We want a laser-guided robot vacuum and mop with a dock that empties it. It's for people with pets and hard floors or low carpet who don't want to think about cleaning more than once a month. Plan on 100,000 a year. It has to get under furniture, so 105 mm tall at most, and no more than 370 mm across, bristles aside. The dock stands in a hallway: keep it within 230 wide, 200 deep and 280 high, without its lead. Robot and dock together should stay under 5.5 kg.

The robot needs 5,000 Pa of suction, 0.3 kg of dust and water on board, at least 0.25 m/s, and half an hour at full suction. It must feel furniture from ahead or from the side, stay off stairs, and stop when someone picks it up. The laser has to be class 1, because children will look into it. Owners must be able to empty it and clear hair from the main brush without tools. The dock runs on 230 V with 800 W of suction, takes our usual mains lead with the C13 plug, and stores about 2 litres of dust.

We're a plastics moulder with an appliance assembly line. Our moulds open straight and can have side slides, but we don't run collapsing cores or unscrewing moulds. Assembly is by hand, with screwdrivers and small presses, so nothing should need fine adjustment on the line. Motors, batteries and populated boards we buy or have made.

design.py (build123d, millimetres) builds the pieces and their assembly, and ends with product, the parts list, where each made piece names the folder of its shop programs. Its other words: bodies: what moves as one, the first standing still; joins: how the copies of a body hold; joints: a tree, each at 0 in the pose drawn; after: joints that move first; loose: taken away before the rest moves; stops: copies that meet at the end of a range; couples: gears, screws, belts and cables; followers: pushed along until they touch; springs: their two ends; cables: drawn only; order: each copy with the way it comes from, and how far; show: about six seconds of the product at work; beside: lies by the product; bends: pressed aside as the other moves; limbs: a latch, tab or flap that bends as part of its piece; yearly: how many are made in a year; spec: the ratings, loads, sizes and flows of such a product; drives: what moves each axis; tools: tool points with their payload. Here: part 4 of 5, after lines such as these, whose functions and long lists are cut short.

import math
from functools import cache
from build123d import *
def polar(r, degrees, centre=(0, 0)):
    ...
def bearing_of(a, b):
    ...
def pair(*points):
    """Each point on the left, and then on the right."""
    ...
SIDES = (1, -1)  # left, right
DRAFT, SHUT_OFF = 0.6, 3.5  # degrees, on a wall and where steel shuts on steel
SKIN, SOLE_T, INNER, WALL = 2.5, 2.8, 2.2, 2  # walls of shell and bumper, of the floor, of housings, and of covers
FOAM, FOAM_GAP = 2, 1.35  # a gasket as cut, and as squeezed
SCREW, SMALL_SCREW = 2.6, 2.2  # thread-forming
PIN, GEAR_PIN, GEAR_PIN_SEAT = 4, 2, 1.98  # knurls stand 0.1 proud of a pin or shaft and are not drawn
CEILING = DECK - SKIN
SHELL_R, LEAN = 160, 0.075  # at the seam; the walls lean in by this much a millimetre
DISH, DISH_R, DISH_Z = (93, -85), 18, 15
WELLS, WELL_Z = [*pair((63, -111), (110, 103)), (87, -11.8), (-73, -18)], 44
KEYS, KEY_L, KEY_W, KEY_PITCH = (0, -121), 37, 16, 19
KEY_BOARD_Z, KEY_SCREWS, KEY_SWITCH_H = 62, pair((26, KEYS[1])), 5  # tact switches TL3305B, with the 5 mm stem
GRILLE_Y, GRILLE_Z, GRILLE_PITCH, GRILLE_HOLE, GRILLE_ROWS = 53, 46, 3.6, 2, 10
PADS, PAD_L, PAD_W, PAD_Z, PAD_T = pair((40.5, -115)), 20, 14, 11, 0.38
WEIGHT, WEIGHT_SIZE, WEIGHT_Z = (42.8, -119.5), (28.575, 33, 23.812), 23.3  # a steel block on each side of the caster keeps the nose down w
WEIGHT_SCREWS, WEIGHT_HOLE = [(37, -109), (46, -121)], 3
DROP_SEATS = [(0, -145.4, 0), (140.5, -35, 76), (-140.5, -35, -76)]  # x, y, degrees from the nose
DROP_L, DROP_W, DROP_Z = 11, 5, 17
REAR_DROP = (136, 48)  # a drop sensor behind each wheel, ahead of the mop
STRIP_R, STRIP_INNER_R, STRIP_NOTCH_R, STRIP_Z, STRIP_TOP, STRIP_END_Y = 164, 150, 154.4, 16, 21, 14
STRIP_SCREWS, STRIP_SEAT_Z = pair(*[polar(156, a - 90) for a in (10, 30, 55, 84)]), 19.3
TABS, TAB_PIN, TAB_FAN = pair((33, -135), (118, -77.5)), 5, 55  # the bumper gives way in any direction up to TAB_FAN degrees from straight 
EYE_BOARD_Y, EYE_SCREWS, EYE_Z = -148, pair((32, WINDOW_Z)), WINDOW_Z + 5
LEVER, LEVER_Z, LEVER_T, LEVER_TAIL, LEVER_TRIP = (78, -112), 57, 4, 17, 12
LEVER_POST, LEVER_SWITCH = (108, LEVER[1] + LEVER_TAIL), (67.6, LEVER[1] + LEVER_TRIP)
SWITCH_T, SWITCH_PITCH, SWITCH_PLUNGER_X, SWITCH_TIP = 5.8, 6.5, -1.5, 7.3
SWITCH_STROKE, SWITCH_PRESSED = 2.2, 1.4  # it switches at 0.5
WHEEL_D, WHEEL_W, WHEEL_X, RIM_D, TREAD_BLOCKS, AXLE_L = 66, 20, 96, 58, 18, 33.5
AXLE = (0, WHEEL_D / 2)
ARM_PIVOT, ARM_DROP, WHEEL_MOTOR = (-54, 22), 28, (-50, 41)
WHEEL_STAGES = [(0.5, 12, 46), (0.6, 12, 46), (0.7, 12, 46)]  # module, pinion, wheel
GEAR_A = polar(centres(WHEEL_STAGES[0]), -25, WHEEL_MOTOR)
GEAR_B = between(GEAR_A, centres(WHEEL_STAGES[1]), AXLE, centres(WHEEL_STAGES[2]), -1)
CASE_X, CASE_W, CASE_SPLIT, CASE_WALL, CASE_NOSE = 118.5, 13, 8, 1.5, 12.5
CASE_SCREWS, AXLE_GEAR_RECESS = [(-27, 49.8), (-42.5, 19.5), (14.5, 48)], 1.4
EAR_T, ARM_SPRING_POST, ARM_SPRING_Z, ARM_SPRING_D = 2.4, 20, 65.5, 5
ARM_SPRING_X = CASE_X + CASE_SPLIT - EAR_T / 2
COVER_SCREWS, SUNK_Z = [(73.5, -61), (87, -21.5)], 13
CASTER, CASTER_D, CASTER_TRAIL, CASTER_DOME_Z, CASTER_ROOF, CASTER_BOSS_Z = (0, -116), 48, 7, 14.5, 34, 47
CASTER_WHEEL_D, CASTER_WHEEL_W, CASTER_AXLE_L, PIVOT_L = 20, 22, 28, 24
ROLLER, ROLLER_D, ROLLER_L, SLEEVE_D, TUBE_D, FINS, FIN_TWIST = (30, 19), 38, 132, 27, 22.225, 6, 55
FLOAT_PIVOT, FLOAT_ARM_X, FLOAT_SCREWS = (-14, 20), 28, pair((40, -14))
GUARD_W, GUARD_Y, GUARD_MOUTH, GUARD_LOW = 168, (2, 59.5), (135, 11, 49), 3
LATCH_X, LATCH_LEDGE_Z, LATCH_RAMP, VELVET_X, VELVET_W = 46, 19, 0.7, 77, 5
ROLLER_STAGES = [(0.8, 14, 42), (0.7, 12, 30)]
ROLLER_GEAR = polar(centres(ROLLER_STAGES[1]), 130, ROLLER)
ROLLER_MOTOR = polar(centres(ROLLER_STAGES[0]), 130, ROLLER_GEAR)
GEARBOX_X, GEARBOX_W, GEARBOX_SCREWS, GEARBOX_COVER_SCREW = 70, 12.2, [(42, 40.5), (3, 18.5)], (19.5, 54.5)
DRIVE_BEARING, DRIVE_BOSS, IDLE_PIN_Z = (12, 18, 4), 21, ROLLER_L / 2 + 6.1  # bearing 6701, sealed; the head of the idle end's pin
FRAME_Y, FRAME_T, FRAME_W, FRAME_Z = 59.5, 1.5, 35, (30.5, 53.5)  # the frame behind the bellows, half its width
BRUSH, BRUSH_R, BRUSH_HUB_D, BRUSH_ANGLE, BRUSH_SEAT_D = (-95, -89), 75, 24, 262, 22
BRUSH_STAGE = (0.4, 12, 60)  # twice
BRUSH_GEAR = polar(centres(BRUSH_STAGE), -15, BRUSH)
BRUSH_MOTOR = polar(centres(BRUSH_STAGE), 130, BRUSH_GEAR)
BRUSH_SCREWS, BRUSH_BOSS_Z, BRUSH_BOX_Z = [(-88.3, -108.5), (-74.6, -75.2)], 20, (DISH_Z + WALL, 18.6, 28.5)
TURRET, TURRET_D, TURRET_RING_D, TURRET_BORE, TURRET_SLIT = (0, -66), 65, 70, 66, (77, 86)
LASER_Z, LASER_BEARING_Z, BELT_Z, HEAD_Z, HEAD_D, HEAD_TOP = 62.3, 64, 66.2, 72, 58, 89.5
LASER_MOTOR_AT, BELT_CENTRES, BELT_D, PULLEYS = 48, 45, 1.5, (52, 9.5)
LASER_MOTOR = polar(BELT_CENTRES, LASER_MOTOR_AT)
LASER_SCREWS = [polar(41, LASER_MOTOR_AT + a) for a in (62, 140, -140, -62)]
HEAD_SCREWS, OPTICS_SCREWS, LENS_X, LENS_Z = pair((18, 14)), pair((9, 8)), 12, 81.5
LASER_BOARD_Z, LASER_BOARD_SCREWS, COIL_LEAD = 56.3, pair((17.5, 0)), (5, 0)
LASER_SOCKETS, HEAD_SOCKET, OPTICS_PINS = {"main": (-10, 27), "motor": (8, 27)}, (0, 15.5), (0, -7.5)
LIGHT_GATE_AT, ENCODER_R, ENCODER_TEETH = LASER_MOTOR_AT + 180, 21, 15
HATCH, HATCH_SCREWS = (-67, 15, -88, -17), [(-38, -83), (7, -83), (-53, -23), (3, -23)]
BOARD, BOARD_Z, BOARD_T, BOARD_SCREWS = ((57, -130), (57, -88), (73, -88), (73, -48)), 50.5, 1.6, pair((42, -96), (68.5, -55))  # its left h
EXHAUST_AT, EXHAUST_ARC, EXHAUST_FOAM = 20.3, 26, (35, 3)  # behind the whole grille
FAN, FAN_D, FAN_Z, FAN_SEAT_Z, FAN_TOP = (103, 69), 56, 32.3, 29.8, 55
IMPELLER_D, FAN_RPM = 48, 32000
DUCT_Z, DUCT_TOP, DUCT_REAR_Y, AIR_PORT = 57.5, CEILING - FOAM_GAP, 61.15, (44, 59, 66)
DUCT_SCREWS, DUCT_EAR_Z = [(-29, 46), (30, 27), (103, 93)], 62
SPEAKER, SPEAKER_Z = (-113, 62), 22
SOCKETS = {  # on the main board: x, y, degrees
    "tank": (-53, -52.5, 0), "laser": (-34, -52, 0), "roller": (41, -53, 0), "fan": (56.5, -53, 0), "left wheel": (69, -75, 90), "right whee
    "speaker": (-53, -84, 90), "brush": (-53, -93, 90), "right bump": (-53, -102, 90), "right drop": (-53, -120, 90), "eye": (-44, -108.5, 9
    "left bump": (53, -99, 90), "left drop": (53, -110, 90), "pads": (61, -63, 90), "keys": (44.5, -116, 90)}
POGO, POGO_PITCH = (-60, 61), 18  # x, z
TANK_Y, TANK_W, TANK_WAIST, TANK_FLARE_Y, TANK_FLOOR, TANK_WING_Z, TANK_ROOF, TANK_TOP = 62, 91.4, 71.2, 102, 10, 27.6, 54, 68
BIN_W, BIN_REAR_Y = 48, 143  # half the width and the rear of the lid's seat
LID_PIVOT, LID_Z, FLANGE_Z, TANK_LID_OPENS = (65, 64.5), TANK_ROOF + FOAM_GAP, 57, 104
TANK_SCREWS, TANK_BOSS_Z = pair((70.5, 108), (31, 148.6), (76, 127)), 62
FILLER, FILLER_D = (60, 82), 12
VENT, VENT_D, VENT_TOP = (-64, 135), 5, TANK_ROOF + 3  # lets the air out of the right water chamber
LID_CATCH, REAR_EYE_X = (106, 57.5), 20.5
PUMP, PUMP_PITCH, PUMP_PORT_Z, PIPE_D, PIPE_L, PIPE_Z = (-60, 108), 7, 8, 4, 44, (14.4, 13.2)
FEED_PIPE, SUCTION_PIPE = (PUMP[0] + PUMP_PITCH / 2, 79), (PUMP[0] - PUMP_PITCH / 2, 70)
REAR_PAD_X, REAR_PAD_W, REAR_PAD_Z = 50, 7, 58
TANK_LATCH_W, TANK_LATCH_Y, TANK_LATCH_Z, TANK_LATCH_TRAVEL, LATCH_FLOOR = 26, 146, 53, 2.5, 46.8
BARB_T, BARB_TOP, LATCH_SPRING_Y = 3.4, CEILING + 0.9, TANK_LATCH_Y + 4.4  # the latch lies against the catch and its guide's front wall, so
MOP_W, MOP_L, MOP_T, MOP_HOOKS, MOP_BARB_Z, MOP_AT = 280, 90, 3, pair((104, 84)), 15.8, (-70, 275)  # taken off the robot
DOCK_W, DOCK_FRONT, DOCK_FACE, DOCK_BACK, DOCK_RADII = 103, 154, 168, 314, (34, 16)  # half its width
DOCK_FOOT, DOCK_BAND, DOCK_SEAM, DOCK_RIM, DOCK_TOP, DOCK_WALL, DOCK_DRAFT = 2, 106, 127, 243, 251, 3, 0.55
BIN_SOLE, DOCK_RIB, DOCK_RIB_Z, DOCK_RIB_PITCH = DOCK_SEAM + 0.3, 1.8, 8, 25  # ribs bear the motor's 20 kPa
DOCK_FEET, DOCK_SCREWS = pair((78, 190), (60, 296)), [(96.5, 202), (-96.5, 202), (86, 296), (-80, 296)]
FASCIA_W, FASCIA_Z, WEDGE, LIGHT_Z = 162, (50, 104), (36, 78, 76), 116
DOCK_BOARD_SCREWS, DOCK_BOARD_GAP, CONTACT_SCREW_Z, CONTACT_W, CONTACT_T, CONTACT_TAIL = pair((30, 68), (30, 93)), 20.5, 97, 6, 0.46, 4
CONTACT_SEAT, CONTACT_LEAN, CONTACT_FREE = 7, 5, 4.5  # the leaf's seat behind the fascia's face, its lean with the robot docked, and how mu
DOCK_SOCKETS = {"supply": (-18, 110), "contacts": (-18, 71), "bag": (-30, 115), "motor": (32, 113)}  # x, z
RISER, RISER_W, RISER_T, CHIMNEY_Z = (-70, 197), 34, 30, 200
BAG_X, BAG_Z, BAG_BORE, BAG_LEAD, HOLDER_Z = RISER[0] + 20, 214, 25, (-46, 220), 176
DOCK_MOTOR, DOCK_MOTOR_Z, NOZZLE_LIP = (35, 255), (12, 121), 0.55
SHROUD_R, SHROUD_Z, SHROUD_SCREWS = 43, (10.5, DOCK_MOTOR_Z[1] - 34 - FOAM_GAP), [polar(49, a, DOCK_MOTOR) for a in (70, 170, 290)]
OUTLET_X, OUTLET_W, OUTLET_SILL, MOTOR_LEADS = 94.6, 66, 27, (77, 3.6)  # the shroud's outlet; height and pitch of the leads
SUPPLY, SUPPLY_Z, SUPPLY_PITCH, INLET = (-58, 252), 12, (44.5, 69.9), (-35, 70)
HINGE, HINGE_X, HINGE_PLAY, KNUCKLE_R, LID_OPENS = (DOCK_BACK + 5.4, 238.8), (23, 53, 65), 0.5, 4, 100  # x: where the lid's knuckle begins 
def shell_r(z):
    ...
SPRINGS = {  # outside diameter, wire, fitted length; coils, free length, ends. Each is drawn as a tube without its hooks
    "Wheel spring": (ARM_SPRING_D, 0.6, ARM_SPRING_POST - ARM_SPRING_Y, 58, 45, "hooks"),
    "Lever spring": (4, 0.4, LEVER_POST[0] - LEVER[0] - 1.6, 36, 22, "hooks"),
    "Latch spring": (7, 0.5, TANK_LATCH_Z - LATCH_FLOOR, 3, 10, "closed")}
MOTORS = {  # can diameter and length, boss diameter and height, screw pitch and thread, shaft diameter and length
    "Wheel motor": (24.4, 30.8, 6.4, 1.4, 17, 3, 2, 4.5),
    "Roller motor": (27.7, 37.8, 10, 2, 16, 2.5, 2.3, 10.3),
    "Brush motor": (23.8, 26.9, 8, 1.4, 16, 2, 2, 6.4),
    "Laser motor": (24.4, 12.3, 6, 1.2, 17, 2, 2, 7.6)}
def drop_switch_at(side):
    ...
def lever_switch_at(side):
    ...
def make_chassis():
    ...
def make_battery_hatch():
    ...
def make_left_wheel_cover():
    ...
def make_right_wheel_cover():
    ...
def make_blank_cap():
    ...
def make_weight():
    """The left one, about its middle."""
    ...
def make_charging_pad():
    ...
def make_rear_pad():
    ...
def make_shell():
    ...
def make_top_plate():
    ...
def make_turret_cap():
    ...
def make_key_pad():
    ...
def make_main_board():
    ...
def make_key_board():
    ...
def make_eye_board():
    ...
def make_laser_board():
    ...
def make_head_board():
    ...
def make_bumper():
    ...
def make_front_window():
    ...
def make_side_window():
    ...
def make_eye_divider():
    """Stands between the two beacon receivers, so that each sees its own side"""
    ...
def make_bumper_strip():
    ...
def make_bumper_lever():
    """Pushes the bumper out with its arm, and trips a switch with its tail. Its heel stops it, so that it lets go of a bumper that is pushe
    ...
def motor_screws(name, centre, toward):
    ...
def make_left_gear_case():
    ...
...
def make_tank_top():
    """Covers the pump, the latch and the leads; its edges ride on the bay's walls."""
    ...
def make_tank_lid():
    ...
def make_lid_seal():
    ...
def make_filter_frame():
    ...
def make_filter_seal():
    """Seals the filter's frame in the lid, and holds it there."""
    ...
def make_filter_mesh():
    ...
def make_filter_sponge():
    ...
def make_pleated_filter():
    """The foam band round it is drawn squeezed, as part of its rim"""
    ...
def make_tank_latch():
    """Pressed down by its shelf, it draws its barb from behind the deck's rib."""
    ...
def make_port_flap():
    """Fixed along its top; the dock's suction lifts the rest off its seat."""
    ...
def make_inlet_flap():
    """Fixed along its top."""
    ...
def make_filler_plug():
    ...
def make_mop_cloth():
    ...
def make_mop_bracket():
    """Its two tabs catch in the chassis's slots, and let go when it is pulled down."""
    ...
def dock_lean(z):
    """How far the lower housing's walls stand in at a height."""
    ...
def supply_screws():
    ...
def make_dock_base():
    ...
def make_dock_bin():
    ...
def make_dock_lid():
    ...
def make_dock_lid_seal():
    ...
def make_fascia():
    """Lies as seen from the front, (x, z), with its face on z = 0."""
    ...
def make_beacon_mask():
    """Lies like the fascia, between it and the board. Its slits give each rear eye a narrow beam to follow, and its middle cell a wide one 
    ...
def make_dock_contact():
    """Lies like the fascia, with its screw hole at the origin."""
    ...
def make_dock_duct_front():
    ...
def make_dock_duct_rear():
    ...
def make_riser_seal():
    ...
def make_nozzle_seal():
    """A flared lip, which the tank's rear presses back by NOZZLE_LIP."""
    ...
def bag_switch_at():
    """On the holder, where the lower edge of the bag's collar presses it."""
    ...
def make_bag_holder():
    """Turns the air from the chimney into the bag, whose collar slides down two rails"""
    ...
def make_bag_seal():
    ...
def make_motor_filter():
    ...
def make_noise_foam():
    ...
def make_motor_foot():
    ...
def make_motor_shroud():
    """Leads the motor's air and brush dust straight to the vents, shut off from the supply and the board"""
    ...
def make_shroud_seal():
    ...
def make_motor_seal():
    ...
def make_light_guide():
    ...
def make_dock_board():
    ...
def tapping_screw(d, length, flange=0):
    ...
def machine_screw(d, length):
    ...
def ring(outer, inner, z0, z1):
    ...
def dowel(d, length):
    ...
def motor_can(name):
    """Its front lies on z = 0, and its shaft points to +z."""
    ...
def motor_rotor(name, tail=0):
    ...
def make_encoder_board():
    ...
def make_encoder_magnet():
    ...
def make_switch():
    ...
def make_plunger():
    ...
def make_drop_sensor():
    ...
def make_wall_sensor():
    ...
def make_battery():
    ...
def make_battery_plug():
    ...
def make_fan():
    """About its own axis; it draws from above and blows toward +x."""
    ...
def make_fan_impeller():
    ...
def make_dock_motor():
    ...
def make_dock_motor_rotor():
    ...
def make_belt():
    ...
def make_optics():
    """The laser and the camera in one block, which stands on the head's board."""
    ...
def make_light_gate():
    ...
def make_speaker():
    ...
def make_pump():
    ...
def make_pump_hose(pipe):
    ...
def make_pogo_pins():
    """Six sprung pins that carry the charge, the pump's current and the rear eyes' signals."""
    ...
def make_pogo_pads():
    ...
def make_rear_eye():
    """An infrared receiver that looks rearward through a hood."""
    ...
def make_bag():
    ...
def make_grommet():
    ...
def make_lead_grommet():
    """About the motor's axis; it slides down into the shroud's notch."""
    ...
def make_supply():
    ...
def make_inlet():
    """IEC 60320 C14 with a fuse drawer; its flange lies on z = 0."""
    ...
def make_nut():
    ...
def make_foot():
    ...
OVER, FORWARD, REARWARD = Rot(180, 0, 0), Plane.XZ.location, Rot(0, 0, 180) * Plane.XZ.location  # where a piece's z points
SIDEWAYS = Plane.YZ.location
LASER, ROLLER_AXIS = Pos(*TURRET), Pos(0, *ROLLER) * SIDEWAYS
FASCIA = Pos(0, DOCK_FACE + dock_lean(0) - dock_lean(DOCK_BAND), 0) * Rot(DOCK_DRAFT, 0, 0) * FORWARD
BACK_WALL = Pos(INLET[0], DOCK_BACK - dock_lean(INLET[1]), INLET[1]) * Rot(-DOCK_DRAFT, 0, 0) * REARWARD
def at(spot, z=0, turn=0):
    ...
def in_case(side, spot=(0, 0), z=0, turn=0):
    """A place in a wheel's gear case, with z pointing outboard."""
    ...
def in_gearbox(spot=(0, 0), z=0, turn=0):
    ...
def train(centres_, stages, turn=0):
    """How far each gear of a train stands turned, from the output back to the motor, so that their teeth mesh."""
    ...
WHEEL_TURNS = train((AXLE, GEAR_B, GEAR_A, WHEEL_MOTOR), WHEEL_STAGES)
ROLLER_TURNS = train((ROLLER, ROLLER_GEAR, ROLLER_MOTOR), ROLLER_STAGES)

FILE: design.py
BRUSH_TURNS = train((BRUSH, BRUSH_GEAR, BRUSH_MOTOR), [BRUSH_STAGE] * 2, BRUSH_ANGLE)
DROP_SENSORS = [at(DROP_SEATS[k][:2], DROP_Z, DROP_SEATS[k][2]) * Pos(way * (DROP_L / 2 + 0.02), 0, 0) for k, way in ((0, 1), (0, -1), (1, -1), (2, 1))] + [at(p, DROP_Z, 90) for p in pair(REAR_DROP)]
POGO_SCREWS = [(POGO[0] + s * POGO_PITCH / 2, TANK_Y - 7) for s in SIDES]

if __name__ == "__main__":
    screw_8, screw_10, small_screw, washer_screw = tapping_screw(SCREW, 8), tapping_screw(SCREW, 10), tapping_screw(SMALL_SCREW, 6.5), tapping_screw(SMALL_SCREW, 6, 8)
    m2, m2_5, m3, bush, pivot = machine_screw(2, 4), machine_screw(2.5, 5), machine_screw(3, 5), ring(8, PIN + 0.03, 0, 4), make_pivot_pin()
    switch, plunger, wide_screw = make_switch(), make_plunger(), tapping_screw(SMALL_SCREW, 6, 11)
    wheel_can = [in_case(s, WHEEL_MOTOR, 0, bearing_of(WHEEL_MOTOR, GEAR_A) + 90) for s in SIDES]
    wheel_shaft = [in_case(s, WHEEL_MOTOR, 0, WHEEL_TURNS[3]) for s in SIDES]
    hinge_pins = [Pos(s * (HINGE_X[2] + HINGE_PLAY), *HINGE) * Rot(0, 90 * s, 0) for s in SIDES]
    hubs = [in_case(s, AXLE, WHEEL_X - CASE_X) for s in SIDES]
    assembly = Compound(children=[
        make_chassis(),  # Chassis-1
        make_shell(),  # Shell-1
        *[at(p, WELL_Z) * OVER * screw_10 for p in WELLS],  # Shell screw
        make_top_plate(),  # Top plate-1
        LASER * make_turret_cap(),  # Turret cap-1
        at(KEYS) * make_key_pad(),  # Key pad-1
        Pos(0, 0, KEY_BOARD_Z - BOARD_T) * make_key_board(),  # Key board-1
        *[at(p, KEY_BOARD_Z - BOARD_T) * OVER * small_screw for p in KEY_SCREWS],  # Key screw
        Pos(0, 0, BOARD_Z) * make_main_board(),  # Main board-1
        *[at(p, BOARD_Z + BOARD_T) * screw_8 for p in BOARD_SCREWS],  # Board screw
        make_battery(),  # Battery-1
        make_battery_plug(),  # Battery plug-1
        *[at(p, WEIGHT_Z + WEIGHT_SIZE[2] / 2) * Rot(0, 180 * (p[0] < 0), 0) * make_weight() for p in pair(WEIGHT)],  # Weight
        *[at(p, WEIGHT_Z + WEIGHT_SIZE[2]) * tapping_screw(SCREW, 30) for p in pair(*WEIGHT_SCREWS)],  # Weight screw
        make_battery_hatch(),  # Battery hatch-1
        *[at(p, SUNK_Z - 1.6) * OVER * screw_8 for p in HATCH_SCREWS],  # Hatch screw
        at((-BRUSH[0], BRUSH[1]), DISH_Z) * make_blank_cap(),  # Blank cap-1
        *[at(p, PAD_Z - PAD_T) * make_charging_pad() for p in PADS],  # Charging pad
        *[place * make_drop_sensor() for place in DROP_SENSORS],  # Drop sensor
        at(SPEAKER, SPEAKER_Z) * make_speaker(),  # Speaker-1
        Pos(POGO[0], TANK_Y, POGO[1]) * make_pogo_pins(),  # Tank plug-1
        *[at(p, POGO[1] + 0.5) * OVER * small_screw for p in POGO_SCREWS],  # Plug screw
        make_bumper(),  # Bumper-1
        make_bumper_strip(),  # Bumper strip-1
        *[at(p, STRIP_SEAT_Z - 1.4) * OVER * small_screw for p in STRIP_SCREWS],  # Strip screw
        *[at(p, STRIP_TOP + 0.2) * wide_screw for p in TABS],  # Tab screw
        make_front_window(),  # Front window-1
        Rot(0, 0, -90) * make_side_window(),  # Side window-1
        Rot(0, 0, -90) * make_wall_sensor(),  # Wall sensor-1
        Pos(0, EYE_BOARD_Y + BOARD_T, 0) * FORWARD * make_eye_board(),  # Eye board-1
        Pos(0, EYE_BOARD_Y, EYE_Z) * FORWARD * make_eye_divider(),  # Eye divider-1
        *[Pos(x, EYE_BOARD_Y + BOARD_T, z) * REARWARD * small_screw for x, z in EYE_SCREWS],  # Eye screw
        *[at(p, LEVER_Z + LEVER_T / 2) * Rot(0, 180 * (p[0] < 0), 0) * make_bumper_lever() for p in pair(LEVER)],  # Bumper lever
        *[at(p, LEVER_Z - 0.1) * OVER * washer_screw for p in pair(LEVER)],  # Lever screw

        *[Pos(s * LEVER_POST[0], LEVER_POST[1], LEVER_Z + LEVER_T / 2) * Rot(0, -90 * s, 0) * make_lever_spring() for s in SIDES],  # Lever spring
        *[lever_switch_at(s) * switch for s in SIDES],  # Bump switch
        *[lever_switch_at(s) * plunger for s in SIDES],  # Bump plunger
        Pos(CASE_X, 0, 0) * SIDEWAYS * make_left_gear_case(),  # Left gear case-1
        Pos(-CASE_X, 0, 0) * SIDEWAYS * make_right_gear_case(),  # Right gear case-1
        Pos(CASE_X, 0, 0) * SIDEWAYS * make_left_gear_lid(),  # Left gear lid-1
        Pos(-CASE_X, 0, 0) * SIDEWAYS * make_right_gear_lid(),  # Right gear lid-1
        *[in_case(s, p, CASE_SPLIT + 1.6) * small_screw for s in SIDES for p in CASE_SCREWS],  # Case screw
        *[place * motor_can("Wheel motor") for place in wheel_can],  # Wheel motor
        *[place * motor_rotor("Wheel motor", 6) for place in wheel_shaft],  # Wheel rotor
        *[place * make_encoder_board() for place in wheel_can],  # Hall board
        *[place * make_encoder_magnet() for place in wheel_shaft],  # Encoder magnet
        *[in_case(s, p, CASE_WALL) * m3 for s in SIDES for p in motor_screws("Wheel motor", WHEEL_MOTOR, GEAR_A)],  # Wheel motor screw
        *[place * make_wheel_pinion() for place in wheel_shaft],  # Wheel pinion
        *[in_case(s, GEAR_A, 0, WHEEL_TURNS[2]) * make_first_gear() for s in SIDES],  # First gear
        *[in_case(s, GEAR_B, 0, WHEEL_TURNS[1]) * make_second_gear() for s in SIDES],  # Second gear
        *[in_case(s, AXLE) * make_axle_gear() for s in SIDES],  # Axle gear
        *[in_case(s, p, -1.6) * dowel(GEAR_PIN, 14) for s in SIDES for p in (GEAR_A, GEAR_B)],  # Wheel gear pin
        *[in_case(s, AXLE, z) * bush for s in SIDES for z in (CASE_WALL - 4, -CASE_NOSE)],  # Axle bush
        *[place * OVER * make_wheel_axle() for place in hubs],  # Wheel axle
        *[place * make_wheel_hub() for place in hubs],  # Wheel hub
        *[place * make_tyre() for place in hubs],  # Tyre
        *[place * pivot for place in (*[in_case(s, ARM_PIVOT, CASE_W - 1.2) for s in SIDES], at(CASTER, CASTER_BOSS_Z + 0.1), ROLLER_AXIS * Pos(0, 0, -IDLE_PIN_Z) * OVER, *hinge_pins)],  # Pivot pin
        make_left_wheel_cover(),  # Left wheel cover-1
        make_right_wheel_cover(),  # Right wheel cover-1
        *[at(p, SUNK_Z - 1.6) * OVER * screw_8 for p in pair(*COVER_SCREWS)],  # Cover screw
        *[Pos(s * ARM_SPRING_X, ARM_SPRING_POST, ARM_SPRING_Z) * FORWARD * make_wheel_spring() for s in SIDES],  # Wheel spring
        *[drop_switch_at(s) * switch for s in SIDES],  # Drop switch
        *[drop_switch_at(s) * plunger for s in SIDES],  # Drop plunger
        at(CASTER) * make_caster_cup(),  # Caster cup-1
        Pos(0, CASTER[1] + CASTER_TRAIL, CASTER_WHEEL_D / 2) * SIDEWAYS * make_caster_wheel(),  # Caster wheel-1
        Pos(-CASTER_AXLE_L / 2, CASTER[1] + CASTER_TRAIL, CASTER_WHEEL_D / 2) * SIDEWAYS * dowel(GEAR_PIN, CASTER_AXLE_L),  # Caster axle-1
        make_roller_housing(),  # Roller housing-1
        *[at(p, FLOAT_PIVOT[1] + 2.6) * wide_screw for p in FLOAT_SCREWS],  # Trunnion screw
        make_roller_duct(),  # Roller duct-1
        make_duct_frame(),  # Duct frame-1
        Pos(0, FRAME_Y + FRAME_T, 0) * REARWARD * make_inlet_seal(),  # Inlet seal-1
        in_gearbox() * make_roller_gearbox(),  # Roller gearbox-1
        in_gearbox() * make_roller_gearbox_cover(),  # Roller gearbox cover-1
        *[in_gearbox(p, GEARBOX_W) * tapping_screw(SCREW, 20) for p in GEARBOX_SCREWS],  # Gearbox screw
        in_gearbox(GEARBOX_COVER_SCREW, GEARBOX_W) * screw_8,  # Gearbox cover screw-1
        in_gearbox(ROLLER_MOTOR, 0, bearing_of(ROLLER_MOTOR, ROLLER_GEAR) + 90) * motor_can("Roller motor"),  # Roller motor-1
        in_gearbox(ROLLER_MOTOR, 0, ROLLER_TURNS[2]) * motor_rotor("Roller motor"),  # Roller rotor-1
        *[in_gearbox(p, CASE_WALL) * m2_5 for p in motor_screws("Roller motor", ROLLER_MOTOR, ROLLER_GEAR)],  # Roller motor screw
        in_gearbox(ROLLER_MOTOR, 0, ROLLER_TURNS[2]) * make_roller_pinion(),  # Roller pinion-1
        in_gearbox(ROLLER_GEAR, 0, ROLLER_TURNS[1]) * make_roller_gear(),  # Roller gear-1
        in_gearbox(ROLLER_GEAR) * dowel(GEAR_PIN, 14),  # Roller gear pin-1
        in_gearbox(ROLLER) * make_roller_drive_gear(),  # Roller drive gear-1
        in_gearbox(ROLLER, CASE_WALL - DRIVE_BEARING[2]) * ring(14.4, DRIVE_BEARING[0], 0, DRIVE_BEARING[2]),  # Drive inner ring-1
        in_gearbox(ROLLER, CASE_WALL - DRIVE_BEARING[2]) * ring(DRIVE_BEARING[1], 14.8, 0, DRIVE_BEARING[2]),  # Drive outer ring-1
        ROLLER_AXIS * make_roller_tube(),  # Roller tube-1
        ROLLER_AXIS * make_roller_sleeve(),  # Roller sleeve-1
        ROLLER_AXIS * make_roller_drive_plug(),  # Roller drive plug-1
        ROLLER_AXIS * OVER * make_roller_idle_plug(),  # Roller idle plug-1
        ROLLER_AXIS * OVER * make_hair_seal(),  # Hair seal-1
        ROLLER_AXIS * OVER * Pos(0, 0, ROLLER_L / 2 + 2) * bush,  # Roller bush-1
        ROLLER_AXIS * OVER * make_roller_end_cap(),  # Roller end cap-1
        make_guard(),  # Guard-1
        Pos(0, GUARD_MOUTH[2], 0) * Rot(DRAFT, 0, 0) * FORWARD * make_scraper_lip(),  # Scraper lip-1
        *[Pos(s * VELVET_X, 0, 0) * make_velvet_strip() for s in SIDES],  # Velvet strip
        make_brush_gear_plate(),  # Brush gear plate-1
        make_brush_gear_cover(),  # Brush gear cover-1
        *[at(p, BRUSH_BOSS_Z + 1.2) * small_screw for p in BRUSH_SCREWS],  # Brush box screw
        at(BRUSH_MOTOR, BRUSH_BOX_Z[2], bearing_of(BRUSH_MOTOR, BRUSH_GEAR) + 90) * OVER * motor_can("Brush motor"),  # Brush motor-1
        at(BRUSH_MOTOR, BRUSH_BOX_Z[2], BRUSH_TURNS[2]) * OVER * motor_rotor("Brush motor"),  # Brush rotor-1
        *[at(p, BRUSH_BOX_Z[2] - CASE_WALL) * OVER * m2 for p in motor_screws("Brush motor", BRUSH_MOTOR, BRUSH_GEAR)],  # Brush motor screw
        at(BRUSH_MOTOR, 0, BRUSH_TURNS[2]) * make_brush_pinion(),  # Brush pinion-1
        at(BRUSH_GEAR, 0, BRUSH_TURNS[1]) * make_brush_gear(),  # Brush gear-1
        at(BRUSH_GEAR, BRUSH_BOX_Z[0]) * dowel(GEAR_PIN, 10),  # Brush gear pin-1
        at(BRUSH, 0, BRUSH_ANGLE) * make_brush_drive_gear(),  # Brush drive gear-1
        at(BRUSH, 0, BRUSH_ANGLE) * make_brush_hub(),  # Brush hub-1
        *[at(BRUSH, 0, BRUSH_ANGLE + 120 * k) * make_tuft() for k in range(3)],  # Tuft
        at(BRUSH, 8.3) * OVER * small_screw,  # Brush screw-1
        LASER * make_laser_base(),  # Laser base-1
        *[LASER * at(p, LASER_Z - INNER) * OVER * screw_8 for p in LASER_SCREWS],  # Laser screw
        at(TURRET, LASER_BOARD_Z) * make_laser_board(),  # Laser board-1
        *[LASER * at(p, LASER_BOARD_Z) * OVER * small_screw for p in LASER_BOARD_SCREWS],  # Laser board screw
        at(TURRET, LASER_BEARING_Z) * ring(19.9, 17, 0, 5),  # Laser inner ring-1
        at(TURRET, LASER_BEARING_Z) * ring(26, 20.3, 0, 5),  # Laser outer ring-1
        LASER * ring(16, 6, LASER_BEARING_Z + 5.4, LASER_BEARING_Z + 5.9),  # Fixed coil-1
        LASER * ring(16, 6, HEAD_Z - 1.7, HEAD_Z - 1.2),  # Turning coil-1
        LASER * make_laser_rotor(),  # Laser rotor-1
        at(TURRET, HEAD_Z + 5 + BOARD_T) * Rot(0, 180, 0) * make_head_board(),  # Head board-1
        LASER * make_optics(),  # Range finder-1
        *[LASER * at(p, HEAD_Z + 5 + BOARD_T) * small_screw for p in OPTICS_SCREWS],  # Optics screw
        LASER * make_laser_cover(),  # Laser cover-1
        *[LASER * at(p, HEAD_TOP - 2.6) * small_screw for p in HEAD_SCREWS],  # Head screw
        LASER * at(LASER_MOTOR, LASER_Z - INNER, LASER_MOTOR_AT + 90) * motor_can("Laser motor"),  # Laser motor-1
        LASER * at(LASER_MOTOR, LASER_Z - INNER) * motor_rotor("Laser motor"),  # Laser motor rotor-1
        *[LASER * at(p, LASER_Z) * m2 for p in motor_screws("Laser motor", LASER_MOTOR, (0, 0))],  # Laser motor screw
        LASER * at(LASER_MOTOR) * make_laser_pulley(),  # Laser pulley-1
        LASER * make_belt(),  # Belt-1
        LASER * at(polar(ENCODER_R, LIGHT_GATE_AT), 0, LIGHT_GATE_AT) * make_light_gate(),  # Light gate-1
        at(FAN) * make_fan(),  # Fan-1
        at(FAN) * make_fan_impeller(),  # Impeller-1
        at(FAN) * make_fan_seat(),  # Fan seat-1
        at(FAN, FAN_TOP) * make_fan_seal(),  # Fan seal-1
        Rot(0, 0, EXHAUST_AT) * Pos(shell_r(GRILLE_Z) - SKIN, 0, GRILLE_Z) * Rot(0, -math.degrees(math.atan(LEAN)), 0) * Rot(0, 0, 90) * make_exhaust_foam(),  # Exhaust foam-1
        make_air_duct(),  # Air duct-1
        *[at(p, DUCT_EAR_Z - 1.6) * OVER * screw_8 for p in DUCT_SCREWS],  # Duct screw
        Pos(0, 0, CEILING - FOAM) * make_duct_gasket(),  # Duct gasket-1
        Pos(0, DUCT_REAR_Y - 0.05, 0) * REARWARD * make_duct_seal(),  # Duct seal-1
        make_tank_base(),  # Tank base-1
        make_channel_cover(),  # Channel cover-1
        make_tank_body(),  # Tank body-1
        make_tank_top(),  # Tank top-1
        *[at(p, TANK_BOSS_Z + 1.6) * small_screw for p in TANK_SCREWS],  # Tank screw
        make_tank_lid(),  # Tank lid-1
        Pos(0, 0, TANK_ROOF) * make_lid_seal(),  # Lid seal-1
        make_filter_frame(),  # Filter frame-1
        Pos(0, 0, FLANGE_Z) * make_filter_seal(),  # Filter seal-1
        make_filter_mesh(),  # Filter mesh-1
        make_filter_sponge(),  # Filter sponge-1
        make_pleated_filter(),  # Pleated filter-1
        make_tank_latch(),  # Tank latch-1
        Pos(0, LATCH_SPRING_Y, LATCH_FLOOR) * make_latch_spring(),  # Latch spring-1
        make_port_flap(),  # Port flap-1
        make_inlet_flap(),  # Inlet flap-1
        at(FILLER) * make_filler_plug(),  # Filler plug-1
        at(VENT, TANK_ROOF - 1) * dowel(VENT_D, 4),  # Vent plug-1
        *[Pos(s * REAR_EYE_X, 0, 0) * make_rear_eye() for s in SIDES],  # Rear eye
        at(PUMP, TANK_ROOF) * make_pump(),  # Pump-1
        *[at(p, z) * ring(PIPE_D, 2.5, 0, PIPE_L) for p, z in zip((FEED_PIPE, SUCTION_PIPE), PIPE_Z)],  # Pump pipe
        at(FEED_PIPE, TANK_ROOF) * make_pump_hose(FEED_PIPE),  # Pump hose-1
        at(SUCTION_PIPE, TANK_ROOF) * make_pump_hose(SUCTION_PIPE),  # Suction hose-1
        Pos(POGO[0], TANK_Y, POGO[1]) * make_pogo_pads(),  # Tank socket-1
        *[rear_pad_at(s) * make_rear_pad() for s in SIDES],  # Rear pad
        at(MOP_AT) * make_mop_cloth(),  # Mop cloth-1
        at(MOP_AT) * make_mop_bracket(),  # Mop bracket-1
        make_dock_base(),  # Dock base-1
        *[at(p, DOCK_FOOT) * make_foot() for p in DOCK_FEET],  # Foot
        make_dock_bin(),  # Dock bin-1
        *[at(p, BIN_SOLE + DOCK_WALL) * screw_10 for p in DOCK_SCREWS],  # Dock screw
        make_dock_lid(),  # Dock lid-1
        Pos(0, 0, DOCK_RIM - 0.2) * make_dock_lid_seal(),  # Dock lid seal-1
        FASCIA * make_fascia(),  # Fascia-1
        *[FASCIA * Pos(s * REAR_PAD_X, CONTACT_SCREW_Z, -CONTACT_SEAT) * make_dock_contact() for s in SIDES],  # Dock contact
        *[FASCIA * Pos(s * REAR_PAD_X, CONTACT_SCREW_Z, -CONTACT_SEAT - CONTACT_T) * OVER * small_screw for s in SIDES],  # Contact screw
        FASCIA * make_beacon_mask(),  # Beacon mask-1
        FASCIA * Pos(0, 0, -DOCK_BOARD_GAP - BOARD_T) * make_dock_board(),  # Dock board-1
        *[FASCIA * at(p, -DOCK_BOARD_GAP - BOARD_T) * OVER * screw_8 for p in DOCK_BOARD_SCREWS],  # Dock board screw
        Pos(0, DOCK_FRONT - 0.25, LIGHT_Z) * REARWARD * make_light_guide(),  # Light guide-1
        make_dock_duct_front(),  # Dock duct front-1
        make_dock_duct_rear(),  # Dock duct rear-1
        Pos(0, 0, BIN_SOLE - FOAM) * make_riser_seal(),  # Riser seal-1
        make_nozzle_seal(),  # Nozzle seal-1
        make_bag_holder(),  # Bag holder-1
        make_bag(),  # Bag-1
        Pos(BAG_X - 0.3, RISER[1], BAG_Z) * SIDEWAYS * make_bag_seal(),  # Bag seal-1
        bag_switch_at() * switch,  # Bag switch-1
        bag_switch_at() * Pos(0, -SWITCH_PRESSED, 0) * plunger,  # Bag plunger-1
        at(BAG_LEAD, BIN_SOLE) * make_grommet(),  # Grommet-1
        at(DOCK_MOTOR) * make_dock_motor(),  # Dock motor-1
        at(DOCK_MOTOR) * make_dock_motor_rotor(),  # Dock rotor-1
        at(DOCK_MOTOR) * make_motor_foot(),  # Motor foot-1
        make_motor_shroud(),  # Motor shroud-1
        *[at(p, SHROUD_Z[0] + SKIN) * screw_8 for p in SHROUD_SCREWS],  # Shroud screw
        at(DOCK_MOTOR, SHROUD_Z[1]) * make_shroud_seal(),  # Shroud seal-1
        at(DOCK_MOTOR) * make_lead_grommet(),  # Lead grommet-1
        at(DOCK_MOTOR) * make_motor_seal(),  # Motor seal-1
        at(DOCK_MOTOR, BIN_SOLE + DOCK_WALL) * make_motor_filter(),  # Motor filter-1
        Pos(DOCK_W - DOCK_WALL - dock_lean(58), 250, 58) * Rot(0, DOCK_DRAFT, 0) * SIDEWAYS * OVER * make_noise_foam(),  # Noise foam-1
        at(SUPPLY, SUPPLY_Z) * make_supply(),  # Supply-1
        *[at(p, SUPPLY_Z + 1.6) * screw_8 for p in supply_screws()],  # Supply screw
        BACK_WALL * make_inlet(),  # Mains inlet-1
        *[BACK_WALL * Pos(20 * s, 0, 3) * machine_screw(3, 12) for s in SIDES],  # Inlet screw
        *[BACK_WALL * Pos(20 * s, 0, -DOCK_WALL) * OVER * make_nut() for s in SIDES],  # Inlet nut
    ])


# ---------------------------------------------------------------- product

BLACK, GREY, GLOSS, TURQUOISE, WHITE = "#1b1b1d plastic", "#2b2b2e plastic", "#232325 plastic", "#35e0dc plastic", "#e8e6df plastic"
UP, DOWN, LEFT, RIGHT, FRONT, REAR = [0, 0, 1], [0, 0, -1], [1, 0, 0], [-1, 0, 0], [0, -1, 0], [0, 1, 0]
HANDS = (("left", 1, 1), ("right", -1, 2))  # name, side, number of its copies
ENCODER_MOTOR = "brushed DC motor RS-370, 12 V, 5200 rpm, knurled shaft with a flat, with a two-channel 3.3 V Hall board soldered on and an 8-pole magnet on its rear shaft"
WHEEL_RATIO, ROLLER_RATIO = [math.prod(large / small for _, small, large in stages) for stages in (WHEEL_STAGES, ROLLER_STAGES)]


def made(material, finish, *names, **more):
    return {name: {"folder": name.lower().replace(" ", "_"), "material": material, "finish": finish, **more} for name in names}


def bought(what, *names, **more):
    return {name: {"bought": what, **more} for name in names}


def unit(what, material, finish, **grams):
    return {name.replace("_", " "): {"bought": what, "material": material, "finish": finish, "grams": g} for name, g in grams.items()}


def motor(what, name, rotor, grams):
    *_, pitch, thread, _, _ = MOTORS[name]
    holes = [{"male": False, "d": thread, "pitch": {2: 0.4, 2.5: 0.45, 3: 0.5}[thread], "from": [x, 0, 0], "to": [x, 0, -4]} for x in (pitch / 2, -pitch / 2)]
    return {**bought(what, name, material="steel", finish="zinc steel", grams=0.7 * grams, threads=holes), **bought(what, rotor, material="steel", finish="steel", grams=0.3 * grams)}


def washer_head(flange, *names):
    thread = {"male": True, "d": SMALL_SCREW, "pitch": -1, "from": [0, 0, 0], "to": [0, 0, -6]}
    return bought(f"thread-forming washer-head screw 2.2 x 6, flange {flange}", *names, material="steel", finish="zinc steel", grams=flange / 16, threads=[thread])


def one(*names):
    return [f"{name}-1" for name in names]


def nth(k, *names):
    return [f"{name}-{k}" for name in names]


def many(name, count, k=1):
    """The k-th set of count copies."""
    return [f"{name}-{count * (k - 1) + n + 1}" for n in range(count)]


def joined(how, *pairs):
    return [[*[name if name[-1].isdigit() else f"{name}-1" for name in names], how] for names in pairs]


def put(copies, way=None, travel=30, **more):
    copies = [c if c[-1].isdigit() or c[0] == "@" else f"{c}-1" for c in ([copies] if isinstance(copies, str) else copies)]
    return {"put": copies, **({"from": list(way), "travel": travel} if way else {}), **more}


def group(name, *steps):
    return {"group": name, "steps": list(steps)}


def hinge(name, on, point, axis, **more):
    return {"name": name, "type": "hinge", "on": on, "moves": name, "at": list(point), "axis": axis, **more}


def slide(name, on, point, axis, span, **more):
    return {**hinge(name, on, point, axis, range=span, **more), "type": "slide"}


def gears(follows, drive, stage, *copies):
    return {"follows": follows, "drive": drive, "ratio": -stage[2] / stage[1], "between": list(copies)}


def drive(joint, by, rated, peak, rpm):
    return {"joint": joint, "by": by, "rated": rated, "peak": peak, "speed": round(6 * rpm)}


def cable(d, colours, *way, row=None):
    """A core of each colour, side by side. They run straight from corner to corner, and round each on over three diameters.
    A body's name stands before its corners; row is the step from core to core at the first plug."""
    corners, body, cores = [], None, colours.split()
    for item in way:
        if isinstance(item, str):
            body = item
        else:
            corners.append((body, Vector(item)))
    legs = [(b - a).normalized() for (_, a), (_, b) in zip(corners, corners[1:])]
    aside = Vector(row) if row else legs[0].cross(legs[1]).normalized() * d
    through = [(*corners[0], legs[0], aside)]
    for (body, corner), before, after in zip(corners[1:], legs, legs[1:]):
        angle = before.get_angle(after)
        lead = (2.7 + len(cores) / 2) * d * math.tan(math.radians(angle / 2))
        through.append((body, corner - before * lead, before, aside))
        aside = aside.rotate(Axis((0, 0, 0), before.cross(after)), angle)
        through.append((body, corner + after * lead, after, aside))
    through.append((*corners[-1], legs[-1], aside))
    return [{"d": d, "finish": f"{colour} rubber",
             "through": [[body, [round(v, 2) for v in point + aside * (k - (len(cores) - 1) / 2)], [round(v, 3) for v in leg]] for body, point, leg, aside in through]} for k, colour in enumerate(cores)]


def from_main(socket, z, along_it=0):
    """Up out of a plug on the main board."""
    x, y, turn = SOCKETS[socket]
    spot = polar(along_it, turn, (x, y))
    return "robot", (*spot, BOARD_Z + BOARD_T), (*spot, z)


def from_dock(socket, y, along_it=0):
    """Rearward out of a plug on the dock's board."""
    x, z = DOCK_SOCKETS[socket]
    return "dock", (x + along_it, DOCK_FACE + DOCK_BOARD_GAP + BOARD_T, z), (x + along_it, y, z)


def from_inlet(x, z, y):
    return "dock", (INLET[0] + x, DOCK_BACK - 32, INLET[1] + z), (INLET[0] + x, y, INLET[1] + z)


def from_relay(along_it, x):
    """Sideways out of the mains plug on the dock's board."""
    (start, z), y = DOCK_SOCKETS["motor"], DOCK_FACE + DOCK_BOARD_GAP + BOARD_T
    return "dock", (start - 5, y + 0.9, z + along_it), (x, y + 4, z + along_it)


def to_motor(k, x):
    """Through a hole of the shroud's grommet to the motor's can."""
    y, z = DOCK_MOTOR[1] + k * MOTOR_LEADS[1], MOTOR_LEADS[0]
    return (x, y, z), (DOCK_MOTOR[0] - 32.8, y, z)


def laser_plug(name):
    x, y = LASER_SOCKETS[name]
    return TURRET[0] + x, TURRET[1] + y + 2, LASER_BOARD_Z - 1


def from_tank(z):
    return "tank", (POGO[0] + 6.5, TANK_Y + 5, z), (-BIN_W - 4, TANK_Y + 12, z)


def side_cables(hand, s):
    return [*cable(2.4, "black", *from_main(f"{hand} wheel", 66, -3), (s * 84, -56, 66), (s * 84, -44, 61), f"{hand} arm", (s * 83.2, -46, 50)),
            *cable(0.9, "white black", *from_main(f"{hand} wheel", 60, 6), (s * 94, -57, 58.5), (s * 102, -29, 58.8), (s * 121.4, -29, 58.8)),
            *cable(0.9, "white black", *from_main(f"{hand} bump", 63.5), (s * 61, -84, 63.5), (s * 61, -40, 63.5), (s * 70, -40, 63.5), (s * 70, -80, 63.5), (s * 57, -88, 59.5),
                   (s * 57, LEVER_SWITCH[1] + s * SWITCH_PLUNGER_X, LEVER_Z + LEVER_T / 2), (s * (LEVER_SWITCH[0] - 4.8), LEVER_SWITCH[1] + s * SWITCH_PLUNGER_X, LEVER_Z + LEVER_T / 2)),
            *cable(1.2, "yellow", *from_main(f"{hand} drop", 62.5), (s * 47.5, -104, 62.5), (s * 50, -72, 62.5), (s * 76, -36, 59.5), (s * 95, -26.4, 59.5), (s * 137.2, -26.4, 59.5), (s * 137, -30, 36),
                   (s * 138.4, -39, 32), (s * 138.4, -39, DROP_Z + 11)),
            *cable(1.2, "yellow", "robot", (s * 140, -37, DROP_Z + 11), (s * 140, -37, 33), (s * REAR_DROP[0], REAR_DROP[1], 33), (s * REAR_DROP[0], REAR_DROP[1], DROP_Z + 11)),
            *cable(1.2, "yellow", *from_main("front drop", 57.5 - s, s), (-25 + s, -134 + s, 56), (-19 + 2 * s, -132 + 2 * s, 39), (s * 5.5, -132 + 3 * s, 37.1), (s * 5.5, -145.6, 37.1),
                   (s * 5.5, -145.6, DROP_Z + 11))]

def cleaning(start, seconds, out, turn=0, bump=0):
    """A leg of the run: the wheels roll to where the robot goes, while brushes, laser and fan turn."""
    wheels = {f"{hand} wheel": round(math.degrees((out - side * math.radians(turn) * (WHEEL_X + WHEEL_W / 2)) / AXLE[1])) for hand, side, _ in HANDS}
    turning = {joint: round(speed * (start + seconds)) for joint, speed in (("roller", -600), ("side brush", 400), ("laser", 500), ("fan", 900))}
    return {"move": {"robot.slide": out, "robot.turn": turn, "bumper": bump, **wheels, **turning}, "seconds": seconds, "steady": True}


def wheel_module(hand, side, k):
    out, inward, name = [side, 0, 0], [-side, 0, 0], hand.capitalize()
    return [group(f"{hand} wheel", put(f"Wheel hub-{k}"), put(f"Tyre-{k}", inward), put(f"Wheel axle-{k}", inward, 40)),
            group(f"{hand} drive", put(f"{name} gear case"), put(f"Axle bush-{2 * k - 1}", out), put(f"Axle bush-{2 * k}", inward), put(many("Wheel gear pin", 2, k), out),
                  put(nth(k, "Wheel motor", "Wheel rotor", "Hall board", "Encoder magnet"), inward), put(many("Wheel motor screw", 2, k), out), put(f"Wheel pinion-{k}", out), put(f"@{hand} wheel", inward, 60),
                  put(f"First gear-{k}", out), put(f"Second gear-{k}", out), put(f"Axle gear-{k}", out), put(f"{name} gear lid", out), put(many("Case screw", 3, k), out),
                  put(f"{name} wheel cover", DOWN), put(f"Pivot pin-{k}", out)),
            put(f"@{hand} drive", DOWN, 80), put(many("Cover screw", 2, k), DOWN), put(nth(k, "Drop switch", "Drop plunger"), UP), put(f"Wheel spring-{k}", UP)]


product = {
    "name": "Robot vacuum and mop with laser navigation and a self-emptying dock",
    "yearly": 100000,
    "pieces": {
        **made("ABS", BLACK, "Chassis", "Battery hatch", "Left wheel cover", "Right wheel cover", "Blank cap", "Wheel hub", "Caster cup", "Roller housing",
               "Roller drive plug", "Roller idle plug", "Roller end cap", "Brush gear cover", "Laser base", "Laser rotor", "Air duct", "Duct frame", "Tank top", "Filter frame", "Tank latch",
               "Mop bracket", "Dock lid", "Dock duct front", "Dock duct rear", "Bag holder", "Beacon mask"),
        **made("PC-ABS", BLACK, "Shell"),
        **made("PC-ABS", GREY, "Bumper", "Turret cap"),
        **made("ABS", GREY, "Bumper strip"),
        **made("ABS", TURQUOISE, "Guard", "Brush hub"),
        **made("ABS", "#12606b plastic", "Laser cover"),
        **made("ABS V0", BLACK, "Dock base", "Dock bin", "Motor shroud"),
        **made("ABS", "clear", "Tank base", "Channel cover", "Tank lid"),
        **made("ABS", "#4a4a4e plastic", "Tank body"),
        **made("PC", GLOSS, "Top plate", "Side window", "Fascia"),
        **made("PC", "#5a5a5e plastic", "Front window"),
        **made("PC", "clear", "Light guide"),
        **made("PA6-GF30", BLACK, "Left gear case", "Right gear case", "Left gear lid", "Right gear lid", "Roller gearbox", "Roller gearbox cover", "Brush gear plate"),
        **made("acetal (POM)", WHITE, "Wheel pinion", "First gear", "Second gear", "Axle gear", "Roller pinion", "Roller gear", "Roller drive gear", "Brush pinion", "Brush gear", "Brush drive gear",
               "Laser pulley", "Bumper lever"),
        **made("acetal (POM)", GREY, "Caster wheel"),
        **made("TPE", "#333335 rubber", "Tyre"),
        **made("silicone", "#303033 rubber", "Key pad", "Roller sleeve", "Roller duct", "Nozzle seal", "Filler plug", "Fan seat"),
        **made("rubber EPDM", "black rubber", "Motor foot", "Motor seal", "Port flap", "Inlet flap", "Scraper lip"),
        **made("foam", "black foam", "Inlet seal", "Lid seal", "Filter seal", "Duct seal", "Duct gasket", "Fan seal", "Riser seal", "Bag seal", "Dock lid seal", "Shroud seal", "Eye divider"),  # closed cells
        **made("foam", "dark grey foam", "Exhaust foam", "Filter sponge", "Motor filter", "Noise foam"),  # open cells
        **made("felt", "black felt", "Hair seal", "Velvet strip"),
        **made("felt", "light grey felt", "Mop cloth"),
        **made("fabric", "white fabric", "Filter mesh"),
        **made("cold-heading steel C10C", "nickel", "Wheel axle", "Pivot pin"),
        **made("mild steel S235", "zinc steel", "Weight"),
        **made("aluminium 6063-T6", "aluminium", "Roller tube"),
        **made("phosphor bronze", "nickel", "Dock contact", flexible=True),
        **made("brass C260", "nickel", "Charging pad", "Rear pad", flexible=True),
        **made("stainless steel 304", "stainless steel", *SPRINGS),
        **made("FR4", "green", "Main board", "Key board", "Eye board", "Laser board", "Head board", "Dock board"),
        **bought("TAPPING 2.6x8", "Board screw", "Hatch screw", "Cover screw", "Gearbox cover screw", "Laser screw", "Duct screw", "Dock board screw", "Supply screw", "Shroud screw", finish="blackened steel"),
        **bought("TAPPING 2.6x10", "Shell screw", "Dock screw", finish="blackened steel"),
        **bought("TAPPING 2.6x20", "Gearbox screw"),
        **bought("TAPPING 2.6x30", "Weight screw"),
        **bought("TAPPING 2.2x6.5", "Key screw", "Plug screw", "Strip screw", "Eye screw", "Case screw", "Brush box screw", "Brush screw", "Optics screw", "Head screw", "Tank screw", "Contact screw",
                 "Laser board screw", finish="blackened steel"),
        **washer_head(8, "Lever screw"),
        **washer_head(11, "Tab screw", "Trunnion screw"),
        **bought("ISO7045 M2x4", "Brush motor screw", "Laser motor screw"),  # the motors' screws have a locking patch
        **bought("ISO7045 M2.5x5", "Roller motor screw"),
        **bought("ISO7045 M3x5", "Wheel motor screw"),
        **bought("ISO7045 M3x12", "Inlet screw"),
        **bought("ISO10511 M3", "Inlet nut"),
        **unit("hardened pin 2 x 10, knurled at one end", "steel", "steel", Brush_gear_pin=0.25),
        **unit("hardened pin 2 x 14, knurled at one end", "steel", "steel", Wheel_gear_pin=0.35, Roller_gear_pin=0.35),
        **unit("hardened pin 2 x 28", "stainless steel 420", "stainless steel", Caster_axle=0.7),
        **bought("BEARING 6803", "Laser inner ring", "Laser outer ring"),
        **unit("sealed ball bearing 6701-2RS, 12 x 18 x 4", "bearing steel", "steel", Drive_inner_ring=1.3, Drive_outer_ring=1.8),
        **bought("FOOT 12x2", "Foot"),
        **motor(ENCODER_MOTOR, "Wheel motor", "Wheel rotor", 52),
        **motor("brushed DC motor RS-385, 12 V, 9500 rpm, knurled shaft with a flat", "Roller motor", "Roller rotor", 75),
        **motor("brushed DC motor RC-260, 12 V, 5000 rpm, knurled shaft with a flat", "Brush motor", "Brush rotor", 32),
        **motor("brushed DC motor RF-300, 6 V, 5000 rpm, knurled shaft with a flat", "Laser motor", "Laser motor rotor", 21.6),
        **unit("sintered bronze bush 4 x 8 x 4", "bronze", "bronze", Axle_bush=1, Roller_bush=1),
        **unit("long-stroke microswitch 12.8 x 5.8 with pin plunger, 2.2 mm, 1 A 30 V", "PA6", BLACK,
               Bump_switch=0.5, Bump_plunger=0.02, Drop_switch=0.5, Drop_plunger=0.02, Bag_switch=0.5, Bag_plunger=0.02),
        **unit(ENCODER_MOTOR, "FR4", "green", Hall_board=2),
        **unit(ENCODER_MOTOR, "ferrite", "dark grey", Encoder_magnet=1.4),
        **unit("reflective infrared drop sensor, 3.3 V", "PC", GLOSS, Drop_sensor=1),
        **unit("infrared wall distance sensor, 3.3 V", "PC", BLACK, Wall_sensor=2),
        **unit("slotted light gate, 5 V, open collector", "PC", BLACK, Light_gate=0.3),
        **unit("laser triangulation module, 785 nm class 1, 3.3 V 0.6 W, serial output, with solder pins", "aluminium", "black paint", Range_finder=22),
        **unit("inductive power coil 16 x 6 with ferrite sheet, 10 uH, 1 A at 220 kHz", "copper", "copper", Fixed_coil=0.5, Turning_coil=0.5),
        **unit("round drive belt 1.5 mm, endless, 188 long", "rubber", "black rubber", Belt=0.4),
        **unit(f"brushless blower motor with fan, 14.4 V 40 W, {FAN_RPM} rpm, 5000 Pa, with driver and speed signal", "PBT", BLACK, Fan=105, Impeller=20),
        **unit("lithium-ion pack 14.4 V 3200 mAh, four 18650 cells with protection board and thermistor, 15 A peak, with a blade socket", "PVC", "#2a62b8 plastic", Battery=200),
        **unit("battery blade connector, 5 poles, 8 A each, with solder pins", "PA6", BLACK, Battery_plug=2),
        **unit("infrared receiver 38 kHz with a hood, 5 V", "PC", GLOSS, Rear_eye=0.6),
        **unit("porous water-repellent vent plug 5 x 4", "HDPE", WHITE, Vent_plug=0.05),
        **unit("loudspeaker 28 mm, 8 ohm, 1 W", "steel", "zinc steel", Speaker=6),
        **unit("micro diaphragm water pump 5 V 0.5 W", "ABS", WHITE, Pump=10),
        **unit("silicone elbow hose 3.6 x 5.6", "silicone", "clear", Pump_hose=0.3),
        **unit("silicone elbow hose 3.6 x 5.6, long", "silicone", "clear", Suction_hose=0.4),
        **unit("rigid PVC tube 4 x 2.5, 44 long", "PVC", "clear", Pump_pipe=0.5),
        **unit("sprung-pin connector, 6 poles, 2 A", "PA6", BLACK, Tank_plug=2),
        **unit("contact-pad connector, 6 poles, 2 A", "PA6", BLACK, Tank_socket=1),
        **unit("tuft of nylon bristles 0.15 mm", "nylon", "#4a4a4c plastic", Tuft=0.3),
        **unit("pleated HEPA filter 72 x 52 x 10 with a foam band", "paper", "white paper", Pleated_filter=6),
        **unit("fleece dust bag, 2 litres, with card collar", "fabric", "white fabric", Bag=22),
        **unit("sealing grommet for a twin lead 2.7 x 1.3, in a 5 mm hole and 1.5 mm wall", "rubber", "black rubber", Grommet=0.2),
        **unit("slide-in sealing grommet for three 2 mm leads, in a 12 mm notch", "rubber", "black rubber", Lead_grommet=1),
        **unit("through-flow suction motor with fan, 230 V 800 W, with thermal fuse", "steel", "zinc steel", Dock_motor=520, Dock_rotor=280),
        **unit("open frame power supply 230 V to 19 V, 1.3 A, 25 W", "FR4", "green", Supply=60),
        **unit("IEC appliance inlet C14, 10 A, with fuse, screwed, 4.8 mm tabs", "PA6", BLACK, Mains_inlet=14)},
    "bodies": {
        "dock": one("Dock base"),
        "robot": [*one("Chassis", "Shell", "Top plate", "Turret cap", "Key pad", "Key board", "Main board", "Battery", "Battery hatch", "Blank cap", "Speaker", "Tank plug", "Left wheel cover",
                       "Right wheel cover", "Brush gear plate", "Brush gear cover", "Brush motor", "Brush gear pin", "Laser base", "Laser inner ring", "Fixed coil", "Laser motor", "Belt", "Light gate",
                       "Fan", "Fan seat", "Fan seal", "Exhaust foam", "Air duct", "Duct gasket", "Duct seal", "Roller duct", "Duct frame", "Inlet seal", "Battery plug", "Laser board"),
                  *[c for name in ("Key screw", "Charging pad", "Plug screw", "Lever screw", "Lever spring", "Bump switch", "Pivot pin", "Wheel spring", "Drop switch", "Trunnion screw", "Brush box screw",
                                   "Brush motor screw", "Laser motor screw", "Laser board screw", "Weight") for c in many(name, 2)],
                  *[c for name in ("Board screw", "Hatch screw", "Tab screw", "Cover screw", "Laser screw", "Weight screw") for c in many(name, 4)], *many("Drop sensor", 6), *many("Shell screw", 6), *many("Duct screw", 3)],
        "bumper": [*one("Bumper", "Bumper strip", "Front window", "Side window", "Wall sensor", "Eye board", "Eye divider"), *many("Strip screw", 8), *many("Eye screw", 2)],
        **{f"{hand} {body}": copies for hand, _, k in HANDS for body, copies in {
            "arm": [*one(f"{hand.capitalize()} gear case", f"{hand.capitalize()} gear lid"), *nth(k, "Wheel motor", "Hall board"), *many("Case screw", 3, k), *many("Wheel motor screw", 2, k),
                    *many("Wheel gear pin", 2, k), *many("Axle bush", 2, k)],
            "wheel": nth(k, "Wheel hub", "Tyre", "Wheel axle", "Axle gear"), "second gear": nth(k, "Second gear"), "first gear": nth(k, "First gear"),
            "rotor": nth(k, "Wheel rotor", "Wheel pinion", "Encoder magnet"), "drop plunger": nth(k, "Drop plunger"), "lever": nth(k, "Bumper lever"), "bump plunger": nth(k, "Bump plunger")}.items()},
        "caster": [*one("Caster cup", "Caster axle"), "Pivot pin-3"],
        "caster wheel": one("Caster wheel"),
        "roller float": [*one("Roller housing", "Roller gearbox", "Roller gearbox cover", "Gearbox cover screw", "Roller motor", "Roller gear pin", "Roller bush", "Roller end cap", "Guard",
                              "Scraper lip", "Drive outer ring"), *many("Gearbox screw", 2), *many("Roller motor screw", 2), *many("Velvet strip", 2)],
        "roller": [*one("Roller tube", "Roller sleeve", "Roller drive plug", "Roller idle plug", "Hair seal", "Roller drive gear", "Drive inner ring"), "Pivot pin-4"],
        "roller gear": one("Roller gear"),
        "roller rotor": one("Roller rotor", "Roller pinion"),
        "side brush": [*one("Brush drive gear", "Brush hub", "Brush screw"), *many("Tuft", 3)],
        "brush gear": one("Brush gear"),
        "brush rotor": one("Brush rotor", "Brush pinion"),
        "laser": [*one("Laser rotor", "Laser outer ring", "Turning coil", "Head board", "Range finder", "Laser cover"), *many("Optics screw", 2), *many("Head screw", 2)],
        "laser pulley": one("Laser motor rotor", "Laser pulley"),
        "fan": one("Impeller"),
        "tank": [*one("Tank base", "Channel cover", "Tank body", "Tank top", "Lid seal", "Latch spring", "Port flap", "Filler plug", "Pump", "Tank socket"), *many("Tank screw", 6), *many("Rear pad", 2),
                 *many("Pump pipe", 2), *many("Rear eye", 2), *one("Pump hose", "Suction hose", "Inlet flap", "Vent plug")],
        "tank lid": one("Tank lid", "Filter frame", "Filter seal", "Filter mesh", "Filter sponge", "Pleated filter"),
        "tank latch": one("Tank latch"),
        "dock lid": ["Dock lid-1", *many("Pivot pin", 2, 3)],
        "bag": one("Bag"),
        "bag plunger": one("Bag plunger"),
        "dock fan": one("Dock rotor")},
    "joins": [
        *joined("press", ("Caster cup", "Pivot pin-3"), ("Drive outer ring", "Roller gearbox"), ("Drive inner ring", "Roller drive gear"), ("Roller gear pin", "Roller gearbox"), ("Roller pinion", "Roller rotor"),
                ("Roller sleeve", "Roller tube"), ("Roller idle plug", "Pivot pin-4"), ("Roller bush", "Roller end cap"), ("Brush gear pin", "Brush gear plate"), ("Brush pinion", "Brush rotor"),
                ("Laser pulley", "Laser motor rotor"), ("Fan", "Fan seat"), ("Fan seat", "Chassis"), ("Filter seal", "Tank lid"), ("Filler plug", "Tank body"), ("Nozzle seal", "Dock duct front"),
                ("Motor filter", "Dock bin"), ("Motor seal", "Dock motor"), ("Motor foot", "Dock motor"), ("Motor foot", "Dock base"),
                *[(pin, "Dock lid") for pin in many("Pivot pin", 2, 3)], ("Pump hose", "Pump pipe-1"), ("Suction hose", "Pump pipe-2"), ("Vent plug", "Tank body"),
                *[names for k in (1, 2) for names in ((f"Drop switch-{k}", "Chassis"), (f"Bump switch-{k}", "Shell"))]),
        *[join for hand, _, k in HANDS for join in joined(
            "press", nth(k, "Wheel hub", "Tyre"), nth(k, "Wheel hub", "Wheel axle"), nth(k, "Axle gear", "Wheel axle"), nth(k, "Wheel pinion", "Wheel rotor"), nth(k, "Encoder magnet", "Wheel rotor"),
            (f"Pivot pin-{k}", f"{hand.capitalize()} wheel cover"), *[(copy, f"{hand.capitalize()} gear case") for copy in many("Axle bush", 2, k) + many("Wheel gear pin", 2, k)])],
        *joined("weld", ("Tank base", "Tank body"), ("Channel cover", "Tank base"), ("Dock duct front", "Dock duct rear")),
        *joined("solder", nth(1, "Hall board", "Wheel motor"), nth(2, "Hall board", "Wheel motor"), ("Battery plug", "Main board"), ("Light gate", "Laser board"), ("Range finder", "Head board")),  # by the makers of the motors and boards
        *joined("snap", ("Guard", "Roller housing"), ("Grommet", "Dock bin"), ("Caster cup", "Caster axle"), ("Roller duct", "Duct frame"),
                *[(pad_, "Chassis") for pad_ in many("Charging pad", 2)], *[(pad_, "Tank top") for pad_ in many("Rear pad", 2)]),
        *joined("glue", ("Top plate", "Shell"), ("Blank cap", "Chassis"), ("Front window", "Bumper"), ("Side window", "Bumper"), ("Wall sensor", "Side window"),
                ("Speaker", "Chassis"), ("Roller drive plug", "Roller tube"), ("Roller idle plug", "Roller tube"), ("Laser inner ring", "Laser base"), ("Laser outer ring", "Laser rotor"),
                ("Fixed coil", "Laser base"), ("Turning coil", "Laser rotor"), ("Scraper lip", "Guard"), ("Port flap", "Tank body"), ("Inlet flap", "Tank body"),
                ("Pump pipe-1", "Tank base"), ("Light guide", "Dock base"), ("Fascia", "Dock base"), ("Bag holder", "Dock bin"), ("Bag switch", "Bag holder"),
                *[(sensor, "Chassis") for sensor in many("Drop sensor", 6)], *[(tuft, "Brush hub") for tuft in many("Tuft", 3)],
                *[(pipe, "Tank body") for pipe in many("Pump pipe", 2)]),
        # Self-adhesive
        *joined("glue", ("Inlet seal", "Duct frame"), ("Lid seal", "Tank body"), ("Filter seal", "Filter frame"), ("Duct seal", "Air duct"), ("Duct gasket", "Shell"), ("Fan seal", "Fan"),
                ("Exhaust foam", "Shell"), ("Eye divider", "Eye board"), ("Shroud seal", "Motor shroud"), ("Hair seal", "Roller idle plug"), ("Riser seal", "Dock bin"), ("Bag seal", "Bag holder"), ("Dock lid seal", "Dock bin"), ("Noise foam", "Dock base"),
                *[(strip, "Guard") for strip in many("Velvet strip", 2)], *[(foot, "Dock base") for foot in many("Foot", 4)]),
        *joined("glue", ("Mop cloth", "Mop bracket"))],  # by hook and loop, so that it comes off for washing
